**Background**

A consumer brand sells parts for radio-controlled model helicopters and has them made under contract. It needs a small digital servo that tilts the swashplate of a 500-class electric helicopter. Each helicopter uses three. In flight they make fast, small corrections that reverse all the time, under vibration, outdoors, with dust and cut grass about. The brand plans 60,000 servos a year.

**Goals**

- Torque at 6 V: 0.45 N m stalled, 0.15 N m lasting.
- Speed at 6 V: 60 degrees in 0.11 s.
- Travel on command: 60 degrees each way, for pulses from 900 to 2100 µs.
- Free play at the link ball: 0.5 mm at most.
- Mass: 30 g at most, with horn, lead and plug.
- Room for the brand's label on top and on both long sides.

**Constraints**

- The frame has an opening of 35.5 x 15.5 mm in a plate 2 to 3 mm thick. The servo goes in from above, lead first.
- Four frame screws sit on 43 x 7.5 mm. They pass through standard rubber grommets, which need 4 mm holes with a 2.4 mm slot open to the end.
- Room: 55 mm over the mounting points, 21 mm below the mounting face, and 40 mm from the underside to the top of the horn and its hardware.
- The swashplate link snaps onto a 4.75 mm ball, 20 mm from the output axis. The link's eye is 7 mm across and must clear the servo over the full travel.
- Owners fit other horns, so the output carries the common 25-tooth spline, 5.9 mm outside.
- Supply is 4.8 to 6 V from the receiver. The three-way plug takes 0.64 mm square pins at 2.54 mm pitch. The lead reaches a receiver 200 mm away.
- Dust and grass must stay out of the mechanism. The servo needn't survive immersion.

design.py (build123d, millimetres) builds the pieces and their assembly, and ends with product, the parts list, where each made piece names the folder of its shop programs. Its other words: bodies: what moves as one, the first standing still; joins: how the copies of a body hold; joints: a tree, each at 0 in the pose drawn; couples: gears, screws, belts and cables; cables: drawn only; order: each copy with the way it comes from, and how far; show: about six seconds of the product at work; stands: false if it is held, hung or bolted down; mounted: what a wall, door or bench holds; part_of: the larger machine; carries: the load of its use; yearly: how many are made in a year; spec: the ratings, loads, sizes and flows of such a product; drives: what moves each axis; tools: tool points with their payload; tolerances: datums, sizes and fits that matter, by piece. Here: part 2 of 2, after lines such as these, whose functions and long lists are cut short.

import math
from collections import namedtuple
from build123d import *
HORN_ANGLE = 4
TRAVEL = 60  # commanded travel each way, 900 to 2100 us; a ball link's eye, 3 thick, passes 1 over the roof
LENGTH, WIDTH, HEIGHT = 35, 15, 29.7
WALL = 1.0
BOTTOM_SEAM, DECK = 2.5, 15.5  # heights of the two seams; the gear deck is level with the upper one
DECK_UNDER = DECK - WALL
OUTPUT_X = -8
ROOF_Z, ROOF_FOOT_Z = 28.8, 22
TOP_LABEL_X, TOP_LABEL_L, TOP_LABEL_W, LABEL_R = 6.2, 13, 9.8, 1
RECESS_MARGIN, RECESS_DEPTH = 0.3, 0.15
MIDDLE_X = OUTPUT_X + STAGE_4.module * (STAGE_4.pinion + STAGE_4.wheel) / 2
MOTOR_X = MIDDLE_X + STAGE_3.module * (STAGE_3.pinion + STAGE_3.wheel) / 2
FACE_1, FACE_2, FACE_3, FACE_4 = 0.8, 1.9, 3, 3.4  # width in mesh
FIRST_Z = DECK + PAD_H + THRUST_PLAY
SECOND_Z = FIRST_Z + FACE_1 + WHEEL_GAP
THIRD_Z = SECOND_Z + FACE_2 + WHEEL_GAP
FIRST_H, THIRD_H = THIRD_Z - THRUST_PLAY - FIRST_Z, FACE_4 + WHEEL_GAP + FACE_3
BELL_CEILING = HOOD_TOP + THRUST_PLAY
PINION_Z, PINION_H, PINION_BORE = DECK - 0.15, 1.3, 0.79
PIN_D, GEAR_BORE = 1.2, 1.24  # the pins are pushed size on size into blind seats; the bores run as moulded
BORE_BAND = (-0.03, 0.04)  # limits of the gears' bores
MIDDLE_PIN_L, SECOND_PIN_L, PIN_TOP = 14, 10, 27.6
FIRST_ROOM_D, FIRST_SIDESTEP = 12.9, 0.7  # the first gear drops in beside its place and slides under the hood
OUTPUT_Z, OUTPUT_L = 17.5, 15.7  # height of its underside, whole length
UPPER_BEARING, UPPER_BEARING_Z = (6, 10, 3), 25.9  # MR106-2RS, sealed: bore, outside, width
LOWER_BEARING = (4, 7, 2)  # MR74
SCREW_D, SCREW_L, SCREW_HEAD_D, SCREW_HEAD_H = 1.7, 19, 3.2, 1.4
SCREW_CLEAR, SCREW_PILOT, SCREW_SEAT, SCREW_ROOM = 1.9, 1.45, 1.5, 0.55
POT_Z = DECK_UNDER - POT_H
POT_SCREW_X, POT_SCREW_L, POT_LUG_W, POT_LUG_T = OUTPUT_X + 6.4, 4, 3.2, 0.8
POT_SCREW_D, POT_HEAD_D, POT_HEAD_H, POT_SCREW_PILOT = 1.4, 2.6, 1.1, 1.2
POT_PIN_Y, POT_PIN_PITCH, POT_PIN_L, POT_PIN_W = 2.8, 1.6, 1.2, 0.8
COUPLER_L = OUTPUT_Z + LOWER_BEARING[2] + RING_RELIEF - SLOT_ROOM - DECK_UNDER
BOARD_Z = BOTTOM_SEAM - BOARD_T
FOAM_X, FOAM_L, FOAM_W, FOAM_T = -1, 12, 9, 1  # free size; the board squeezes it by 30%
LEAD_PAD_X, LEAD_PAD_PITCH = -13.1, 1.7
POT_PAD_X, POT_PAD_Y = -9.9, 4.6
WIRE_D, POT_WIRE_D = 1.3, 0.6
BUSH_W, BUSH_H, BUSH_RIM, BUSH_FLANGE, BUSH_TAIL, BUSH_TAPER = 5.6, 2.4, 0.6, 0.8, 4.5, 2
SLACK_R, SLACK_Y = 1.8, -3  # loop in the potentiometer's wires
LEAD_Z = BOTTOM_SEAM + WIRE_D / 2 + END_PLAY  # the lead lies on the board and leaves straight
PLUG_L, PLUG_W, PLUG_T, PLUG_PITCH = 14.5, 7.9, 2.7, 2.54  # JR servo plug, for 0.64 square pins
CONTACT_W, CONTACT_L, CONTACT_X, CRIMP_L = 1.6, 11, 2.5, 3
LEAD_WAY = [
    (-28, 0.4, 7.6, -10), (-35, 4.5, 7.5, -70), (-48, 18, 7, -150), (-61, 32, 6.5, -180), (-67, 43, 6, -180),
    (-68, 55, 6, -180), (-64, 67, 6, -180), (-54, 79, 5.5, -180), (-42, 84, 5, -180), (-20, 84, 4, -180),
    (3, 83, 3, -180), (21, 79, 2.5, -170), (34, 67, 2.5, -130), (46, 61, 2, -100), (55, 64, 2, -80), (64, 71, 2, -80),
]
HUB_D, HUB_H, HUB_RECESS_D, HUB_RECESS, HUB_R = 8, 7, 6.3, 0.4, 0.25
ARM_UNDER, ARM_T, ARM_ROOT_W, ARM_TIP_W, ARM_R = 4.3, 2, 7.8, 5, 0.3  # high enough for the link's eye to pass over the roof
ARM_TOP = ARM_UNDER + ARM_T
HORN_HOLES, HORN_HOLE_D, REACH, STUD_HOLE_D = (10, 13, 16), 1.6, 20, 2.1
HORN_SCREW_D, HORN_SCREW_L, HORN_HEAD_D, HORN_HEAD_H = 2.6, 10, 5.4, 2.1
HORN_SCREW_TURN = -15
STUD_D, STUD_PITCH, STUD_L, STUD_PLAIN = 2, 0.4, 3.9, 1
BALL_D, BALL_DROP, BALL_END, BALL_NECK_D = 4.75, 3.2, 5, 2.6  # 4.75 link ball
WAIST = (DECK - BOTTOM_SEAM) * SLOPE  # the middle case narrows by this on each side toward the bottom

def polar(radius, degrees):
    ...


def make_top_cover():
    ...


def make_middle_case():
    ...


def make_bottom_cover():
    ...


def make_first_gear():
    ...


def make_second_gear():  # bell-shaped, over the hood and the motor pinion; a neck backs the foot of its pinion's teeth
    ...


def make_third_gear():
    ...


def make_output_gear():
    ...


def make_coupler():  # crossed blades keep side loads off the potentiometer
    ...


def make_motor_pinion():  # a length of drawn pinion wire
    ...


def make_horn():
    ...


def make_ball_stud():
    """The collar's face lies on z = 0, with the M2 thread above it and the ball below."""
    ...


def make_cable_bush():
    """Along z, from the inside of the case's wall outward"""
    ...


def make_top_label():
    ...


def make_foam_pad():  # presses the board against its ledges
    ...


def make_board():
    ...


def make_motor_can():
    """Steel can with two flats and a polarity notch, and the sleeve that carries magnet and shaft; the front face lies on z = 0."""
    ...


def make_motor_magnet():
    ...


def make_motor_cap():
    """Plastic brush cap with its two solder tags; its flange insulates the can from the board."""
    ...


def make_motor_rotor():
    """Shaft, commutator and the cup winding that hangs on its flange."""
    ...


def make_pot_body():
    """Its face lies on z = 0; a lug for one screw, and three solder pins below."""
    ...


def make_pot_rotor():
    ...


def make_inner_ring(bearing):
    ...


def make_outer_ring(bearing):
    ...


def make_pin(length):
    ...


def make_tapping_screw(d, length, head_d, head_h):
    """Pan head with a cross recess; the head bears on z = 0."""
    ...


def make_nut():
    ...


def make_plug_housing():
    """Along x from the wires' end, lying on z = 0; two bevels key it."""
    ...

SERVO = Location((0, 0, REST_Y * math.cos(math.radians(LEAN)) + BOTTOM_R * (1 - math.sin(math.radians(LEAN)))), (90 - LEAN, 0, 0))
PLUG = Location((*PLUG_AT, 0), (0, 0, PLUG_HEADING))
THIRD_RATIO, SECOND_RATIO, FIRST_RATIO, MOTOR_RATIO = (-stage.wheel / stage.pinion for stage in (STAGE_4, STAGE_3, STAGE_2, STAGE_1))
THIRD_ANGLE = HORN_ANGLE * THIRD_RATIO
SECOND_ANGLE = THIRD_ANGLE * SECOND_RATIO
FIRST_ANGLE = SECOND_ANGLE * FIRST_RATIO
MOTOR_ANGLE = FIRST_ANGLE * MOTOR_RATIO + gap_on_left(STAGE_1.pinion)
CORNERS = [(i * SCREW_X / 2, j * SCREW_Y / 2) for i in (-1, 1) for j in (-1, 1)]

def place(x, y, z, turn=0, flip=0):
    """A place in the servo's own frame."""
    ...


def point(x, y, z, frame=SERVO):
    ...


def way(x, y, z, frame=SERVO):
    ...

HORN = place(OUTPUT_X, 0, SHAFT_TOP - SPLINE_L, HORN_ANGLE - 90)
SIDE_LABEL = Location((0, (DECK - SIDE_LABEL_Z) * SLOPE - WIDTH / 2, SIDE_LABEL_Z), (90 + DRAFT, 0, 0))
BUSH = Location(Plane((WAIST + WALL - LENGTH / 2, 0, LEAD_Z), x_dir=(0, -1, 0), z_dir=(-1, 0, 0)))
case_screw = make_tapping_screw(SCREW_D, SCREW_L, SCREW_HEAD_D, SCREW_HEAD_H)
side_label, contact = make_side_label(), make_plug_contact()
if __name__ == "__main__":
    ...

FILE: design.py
    assembly = Compound(children=[
        SERVO * make_middle_case(),  # Middle case-1
        SERVO * make_top_cover(),  # Top cover-1
        SERVO * make_bottom_cover(),  # Bottom cover-1
        *[place(x, y, SCREW_SEAT, flip=180) * case_screw for x, y in CORNERS],  # Case screw
        place(TOP_LABEL_X, 0, ROOF_Z - RECESS_DEPTH) * make_top_label(),  # Top label-1
        *[place(0, 0, 0, turn) * SIDE_LABEL * side_label for turn in (0, 180)],  # Side label
        place(MOTOR_X, 0, DECK_UNDER) * make_motor_can(),  # Motor can-1
        place(MOTOR_X, 0, DECK_UNDER) * make_motor_magnet(),  # Motor magnet-1
        place(MOTOR_X, 0, DECK_UNDER) * make_motor_cap(),  # Motor brush cap-1
        place(MOTOR_X, 0, DECK_UNDER) * make_motor_rotor(),  # Motor rotor-1
        place(MOTOR_X, 0, PINION_Z, MOTOR_ANGLE) * make_motor_pinion(),  # Motor pinion-1
        place(MIDDLE_X, 0, PIN_TOP) * make_pin(MIDDLE_PIN_L),  # Middle pin-1
        place(MOTOR_X, 0, PIN_TOP) * make_pin(SECOND_PIN_L),  # Second pin-1
        place(MIDDLE_X, 0, FIRST_Z, FIRST_ANGLE) * make_first_gear(),  # First gear-1
        place(MOTOR_X, 0, SECOND_Z, SECOND_ANGLE) * make_second_gear(),  # Second gear-1
        place(MIDDLE_X, 0, THIRD_Z, THIRD_ANGLE) * make_third_gear(),  # Third gear-1
        place(OUTPUT_X, 0, OUTPUT_Z, HORN_ANGLE) * make_output_gear(),  # Output gear-1
        place(OUTPUT_X, 0, OUTPUT_Z) * make_inner_ring(LOWER_BEARING),  # Lower bearing inner ring-1
        place(OUTPUT_X, 0, OUTPUT_Z) * make_outer_ring(LOWER_BEARING),  # Lower bearing outer ring-1
        place(OUTPUT_X, 0, UPPER_BEARING_Z) * make_inner_ring(UPPER_BEARING),  # Upper bearing inner ring-1
        place(OUTPUT_X, 0, UPPER_BEARING_Z) * make_outer_ring(UPPER_BEARING),  # Upper bearing outer ring-1
        place(OUTPUT_X, 0, DECK_UNDER + COUPLER_L / 2, HORN_ANGLE) * make_coupler(),  # Coupler-1
        place(OUTPUT_X, 0, DECK_UNDER) * make_pot_body(),  # Potentiometer body-1
        place(OUTPUT_X, 0, DECK_UNDER, HORN_ANGLE) * make_pot_rotor(),  # Potentiometer rotor-1
        place(POT_SCREW_X, 0, POT_Z, flip=180) * make_tapping_screw(POT_SCREW_D, POT_SCREW_L, POT_HEAD_D, POT_HEAD_H),  # Potentiometer screw-1
        place(0, 0, BOARD_Z) * make_board(),  # Control board-1
        place(FOAM_X, 0, WALL) * make_foam_pad(),  # Foam pad-1
        SERVO * BUSH * make_cable_bush(),  # Cable bush-1
        HORN * make_horn(),  # Horn-1
        HORN * Location((0, 0, HUB_H - HUB_RECESS), (0, 0, HORN_SCREW_TURN)) * make_tapping_screw(HORN_SCREW_D, HORN_SCREW_L, HORN_HEAD_D, HORN_HEAD_H),  # Horn screw-1
        HORN * Location((REACH, 0, ARM_UNDER)) * make_ball_stud(),  # Ball stud-1
        HORN * Location((REACH, 0, ARM_TOP)) * make_nut(),  # Ball nut-1
        PLUG * make_plug_housing(),  # Plug housing-1
        *[PLUG * Location((CONTACT_X, k * PLUG_PITCH, PLUG_T / 2)) * contact for k in (-1, 0, 1)],  # Plug contact
    ])

OUT, IN = way(0, 0, 1), way(0, 0, -1)
CASE_PLASTIC, BLACK = "PA6-GF30", "#17181c plastic"
MOTOR = "coreless motor 12 x 12 with flats, polarity notch and flanged plastic cap, shaft 0.8, 6 V, 19600 rpm, 5.6 ohm, stall 3.0 mN m"
POTENTIOMETER = "servo potentiometer 9 mm, 5k linear, 220 deg, slotted rotor"
PLUG_UNIT = "servo plug JR, 3 way, 2.54 pitch, crimped, 3 A"


def tapping(d, length, pitch):
    return [{"male": True, "d": d, "pitch": -pitch, "from": [0, 0, 0], "to": [0, 0, -length]}]


def hinge(name, x, z, **more):
    return {"name": name, "type": "hinge", "on": "case", "moves": name, "at": point(x, 0, z), "axis": OUT, **more}


def put(side, travel, *copies):
    return {"put": list(copies), "from": side, "travel": travel}


def running_bore(z):
    return {"features": [{"at": [GEAR_BORE / 2, 0, z], "size": list(BORE_BAND)}]}


def cable(d, finish, points):
    """A wire on the case through these points."""
    points = [Vector(p) for p in points]
    legs = [(b - a).normalized() for a, b in zip(points, points[1:])]
    headings = [legs[0], *((a + b).normalized() for a, b in zip(legs, legs[1:])), legs[-1]]
    return {"d": d, "finish": finish, "through": [["case", list(p), list(h)] for p, h in zip(points, headings)]}


def lead_core(side, finish):
    """One core of the lead, from its pad on the board through the bush to its contact in the plug."""
    bush_end = WAIST - LENGTH / 2 - BUSH_TAIL
    pad = point(LEAD_PAD_X, side * LEAD_PAD_PITCH, LEAD_Z)
    inside = [point(x, side * WIRE_D, LEAD_Z) for x in (WAIST + WALL - LENGTH / 2 + BUSH_FLANGE / 2, -LENGTH / 2 - BUSH_TAIL / 2, bush_end)]
    plug = [point(x, side * PLUG_PITCH, PLUG_T / 2, PLUG) for x in (-1, CONTACT_X, CONTACT_X + CRIMP_L - 0.1)]
    spine = [Vector(point(bush_end, 0, LEAD_Z)), *(Vector(p[:3]) for p in LEAD_WAY), PLUG.position]
    outside = []
    for before, here, after, (*_, roll) in zip(spine, spine[1:], spine[2:], LEAD_WAY):
        heading = ((here - before).normalized() + (after - here).normalized()).normalized()
        beside = heading.cross(Vector(0, 0, 1)).normalized()
        upward, sideways = polar(side * WIRE_D, roll)
        outside.append(here + beside.cross(heading) * upward + beside * sideways)
    return cable(WIRE_D, finish, [pad, *inside, *outside, *plug])


def pot_wire(side, finish):
    """From a pin of the potentiometer to its pad, in a loop that lets the board lift out."""
    pin_x, pad_x = OUTPUT_X + side * POT_PIN_PITCH, POT_PAD_X + side * POT_PIN_PITCH
    upper, lower = POT_Z - POT_PIN_L - SLACK_R, BOTTOM_SEAM + SLACK_R
    away, back = way(0, -1, 0), way(0, 1, 0)
    through = [
        (point(pin_x, POT_PIN_Y, POT_Z - POT_PIN_L), IN), (point(pin_x, POT_PIN_Y - SLACK_R, upper), away), (point(pin_x, SLACK_Y, lower + 2 * SLACK_R), away),
        (point(pin_x, SLACK_Y - SLACK_R, lower + SLACK_R), IN), (point(pin_x, SLACK_Y, lower), back),
        (point(pad_x, POT_PAD_Y - SLACK_R, lower), back), (point(pad_x, POT_PAD_Y, BOTTOM_SEAM), IN),
    ]
    return {"d": POT_WIRE_D, "finish": finish, "through": [["case", *stop] for stop in through]}


product = {
    "name": "Digital coreless servo",
    "yearly": 60000,
    "part_of": "model helicopter",
    "stands": False,
    "mounted": ["Top cover-1"],
    "pieces": {
        "Top cover": {"folder": "top_cover", "material": CASE_PLASTIC, "finish": BLACK},
        "Middle case": {"folder": "middle_case", "material": CASE_PLASTIC, "finish": BLACK},
        "Bottom cover": {"folder": "bottom_cover", "material": CASE_PLASTIC, "finish": BLACK},
        "First gear": {"folder": "first_gear", "material": "acetal (POM)", "finish": "white plastic"},
        "Second gear": {"folder": "second_gear", "material": "PBT-GF30", "finish": "#e6dfc8 plastic"},  # glass-filled, since its pinion bears more than acetal would
        "Third gear": {"folder": "third_gear", "material": "PA6-GF30", "finish": "#45464b plastic"},
        "Output gear": {"folder": "output_gear", "material": "PBT-GF30", "finish": "#2b2c30 plastic"},
        "Motor pinion": {"folder": "motor_pinion", "material": "brass C360", "finish": "brass"},
        "Coupler": {"folder": "coupler", "material": "acetal (POM)", "finish": "white plastic"},
        "Horn": {"folder": "horn", "material": CASE_PLASTIC, "finish": BLACK},
        "Ball stud": {"folder": "ball_stud", "material": "stainless steel 303", "finish": "stainless steel",
                      "threads": [{"male": True, "d": STUD_D, "pitch": STUD_PITCH, "from": [0, 0, STUD_PLAIN], "to": [0, 0, STUD_L]}]},
        "Cable bush": {"folder": "cable_bush", "material": "rubber NBR", "finish": "black rubber"},
        "Foam pad": {"folder": "foam_pad", "material": "foam", "finish": "black rubber"},
        "Top label": {"folder": "top_label", "material": "PET", "finish": "#2c34a0 plastic"},
        "Side label": {"folder": "side_label", "material": "PET", "finish": "#8d93a3 plastic"},
        "Control board": {"folder": "control_board", "material": "FR4", "finish": "green"},
        "Motor can": {"bought": MOTOR, "material": "steel, nickel plated", "finish": "nickel", "grams": 5.1},
        "Motor magnet": {"bought": MOTOR, "material": "neodymium magnet", "finish": "dark grey paint", "grams": 1.6},
        "Motor brush cap": {"bought": MOTOR, "material": "PBT with brass tags", "finish": "black plastic", "grams": 0.3},
        "Motor rotor": {"bought": MOTOR, "material": "copper winding on a steel shaft", "finish": "copper", "grams": 1.2},
        "Potentiometer body": {"bought": POTENTIOMETER, "material": "PBT with brass pins", "finish": "#27476e plastic", "grams": 0.8},
        "Potentiometer rotor": {"bought": POTENTIOMETER, "material": "acetal", "finish": "#d9d2b8 plastic", "grams": 0.1},
        "Upper bearing inner ring": {"bought": "ball bearing MR106-2RS, 6 x 10 x 3, sealed", "material": "bearing steel", "finish": "steel", "grams": 0.24},
        "Upper bearing outer ring": {"bought": "ball bearing MR106-2RS, 6 x 10 x 3, sealed", "material": "bearing steel", "finish": "steel", "grams": 0.42},
        "Lower bearing inner ring": {"bought": "ball bearing MR74, 4 x 7 x 2", "material": "bearing steel", "finish": "steel", "grams": 0.08},
        "Lower bearing outer ring": {"bought": "ball bearing MR74, 4 x 7 x 2", "material": "bearing steel", "finish": "steel", "grams": 0.15},
        "Middle pin": {"bought": "hardened ground pin 1.2 h6 x 14", "material": "bearing steel 100Cr6", "finish": "steel", "grams": 0.12},
        "Second pin": {"bought": "hardened ground pin 1.2 h6 x 10", "material": "bearing steel 100Cr6", "finish": "steel", "grams": 0.09},
        "Case screw": {"bought": "pan head tapping screw for plastics 1.7 x 19, cross recess", "material": "steel", "finish": "nickel", "grams": 0.38,
                       "threads": tapping(SCREW_D, SCREW_L, 0.64)},
        "Potentiometer screw": {"bought": "pan head tapping screw for plastics 1.4 x 4, cross recess", "material": "steel", "finish": "nickel", "grams": 0.08,
                                "threads": tapping(POT_SCREW_D, POT_SCREW_L, 0.57)},
        "Horn screw": {"bought": "pan head tapping screw for plastics 2.6 x 10, cross recess", "material": "steel", "finish": "blackened steel", "grams": 0.62,
                       "threads": tapping(HORN_SCREW_D, HORN_SCREW_L, 0.9)},
        "Ball nut": {"bought": "ISO4032 M2", "finish": "nickel"},
        "Plug housing": {"bought": PLUG_UNIT, "material": "PA66", "finish": "black plastic", "grams": 0.25},
        "Plug contact": {"bought": PLUG_UNIT, "material": "phosphor bronze, gold plated", "finish": "gold", "grams": 0.08},
    },
    "bodies": {
        "case": ["Middle case-1", "Top cover-1", "Bottom cover-1"],
        "output": ["Output gear-1", "Lower bearing outer ring-1", "Upper bearing inner ring-1", "Coupler-1", "Potentiometer rotor-1",
                   "Horn-1", "Horn screw-1", "Ball stud-1", "Ball nut-1"],
        "third gear": ["Third gear-1"],
        "second gear": ["Second gear-1"],
        "first gear": ["First gear-1"],
        "motor": ["Motor rotor-1", "Motor pinion-1"],
    },
    "joins": [
        ["Motor can-1", "Middle case-1", "glue"],
        ["Motor pinion-1", "Motor rotor-1", "press"],
        ["Motor brush cap-1", "Control board-1", "solder"],
        ["Coupler-1", "Output gear-1", "press"],
        ["Coupler-1", "Potentiometer rotor-1", "press"],
        ["Ball nut-1", "Ball stud-1", "glue"],  # thread locker
        ["Foam pad-1", "Bottom cover-1", "glue"],
        ["Top label-1", "Top cover-1", "glue"],
        ["Side label-1", "Middle case-1", "glue"],
        ["Side label-2", "Middle case-1", "glue"],
    ],
    "joints": [
        hinge("output", OUTPUT_X, UPPER_BEARING_Z, range=[-TRAVEL - HORN_ANGLE, TRAVEL - HORN_ANGLE]),
        hinge("third gear", MIDDLE_X, THIRD_Z),
        hinge("second gear", MOTOR_X, BELL_CEILING),
        hinge("first gear", MIDDLE_X, FIRST_Z),
        hinge("motor", MOTOR_X, DECK_UNDER),
    ],
    "couples": [
        {"follows": "third gear", "drive": "output", "ratio": THIRD_RATIO, "between": ["Third gear-1", "Output gear-1"]},
        {"follows": "second gear", "drive": "third gear", "ratio": SECOND_RATIO, "between": ["Second gear-1", "Third gear-1"]},
        {"follows": "first gear", "drive": "second gear", "ratio": FIRST_RATIO, "between": ["First gear-1", "Second gear-1"]},
        {"follows": "motor", "drive": "first gear", "ratio": MOTOR_RATIO, "between": ["Motor pinion-1", "First gear-1"]},
    ],
    # At 6 V: 3.0 mN m x 193, less the losses of bridge and gears, is 0.45 N m stalled, a third of it for good; 60 degrees take 0.11 s at most
    "drives": [{"joint": "output", "by": ["Motor can-1", "Motor rotor-1"], "rated": 0.15, "peak": 0.45, "speed": 545, "brake": False}],
    "tools": [{"on": "Ball stud-1", "at": point(REACH, 0, ARM_UNDER - BALL_DROP, HORN), "payload_kg": 0.75}],
    # Rails: 4.8 to 6 V, 1.1 A stalled, from the receiver over the red and black cores (26 AWG) to J1, the bridge and the regulator;
    # 3.3 V, 5 mA, from the regulator U2 to the controller U1 and the potentiometer.
    # Motor: H-bridge of two P and two N MOSFETs; its tags are soldered into the board. Both low sides on brake it.
    # Potentiometer: three wires to J2, the wiper through an RC filter to the controller's converter.
    # Command pulse: white core to J1, through a series resistor with a pull-down. No stop button: the supply is the stop.
    "cables": [
        lead_core(1, "black plastic"), lead_core(0, "#a8202c plastic"), lead_core(-1, "#e4e0d8 plastic"),
        pot_wire(-1, "black plastic"), pot_wire(0, "yellow plastic"), pot_wire(1, "red plastic"),
    ],
    "order": [
        {"put": ["Middle case-1"]},
        put(IN, 20, "Potentiometer body-1", "Potentiometer rotor-1"),
        put(IN, 20, "Potentiometer screw-1"),
        {"group": "motor", "steps": [
            {"put": ["Motor can-1", "Motor magnet-1", "Motor brush cap-1", "Motor rotor-1"]},
            put(OUT, 5, "Motor pinion-1"),
        ]},
        put(IN, 20, "@motor"),
        put(IN, 8, "Cable bush-1"),  # threaded on the lead, which is already soldered to the board
        put(IN, 8, "Control board-1"),
        {"put": ["First gear-1"], "path": [way(-FIRST_SIDESTEP, 0, 0), way(0, 0, 10)]},
        put(OUT, 15, "Middle pin-1", "Second pin-1"),
        put(OUT, 15, "Second gear-1"),
        put(OUT, 15, "Lower bearing inner ring-1", "Lower bearing outer ring-1"),
        put(OUT, 15, "Coupler-1"),
        put(OUT, 15, "Output gear-1"),
        put(OUT, 15, "Third gear-1"),
        put(OUT, 10, "Upper bearing inner ring-1", "Upper bearing outer ring-1"),
        put(OUT, 20, "Top cover-1"),
        {"group": "bottom", "steps": [{"put": ["Bottom cover-1"]}, put(OUT, 5, "Foam pad-1")]},
        put(IN, 8, "@bottom"),
        put(IN, 22, "Case screw-1", "Case screw-2", "Case screw-3", "Case screw-4"),
        put(OUT, 8, "Top label-1"),
        put(way(0, -1, 0), 5, "Side label-1"),
        put(way(0, 1, 0), 5, "Side label-2"),
        {"group": "horn", "steps": [{"put": ["Horn-1"]}, put(IN, 8, "Ball stud-1"), put(OUT, 5, "Ball nut-1")]},
        put(OUT, 10, "@horn"),
        put(OUT, 12, "Horn screw-1"),
        put([0, 0, 1], 10, "Plug housing-1", "Plug contact-1", "Plug contact-2", "Plug contact-3"),
    ],
    "show": [{"move": {"output": angle - HORN_ANGLE}, "seconds": seconds} for angle, seconds in (
        (TRAVEL, 1.2), (-TRAVEL, 1.8), (25, 0.9), (-25, 0.6), (12, 0.5), (-12, 0.4), (HORN_ANGLE, 0.6))],
    "tolerances": {
        "First gear": running_bore(FIRST_H / 2),
        "Second gear": running_bore(THIRD_Z + FACE_4 - SECOND_Z),
        "Third gear": running_bore(THIRD_H / 2),
    },
    "carries": [{"on": ["Ball stud-1"], "newtons": 22.5, "way": way(0, 1, 0, HORN)}],
    "spec": {
        "grams": 27,
        "volts": 6,
        "loads": [{"joint": "output", "newton_metres": 0.45}],
    },
}
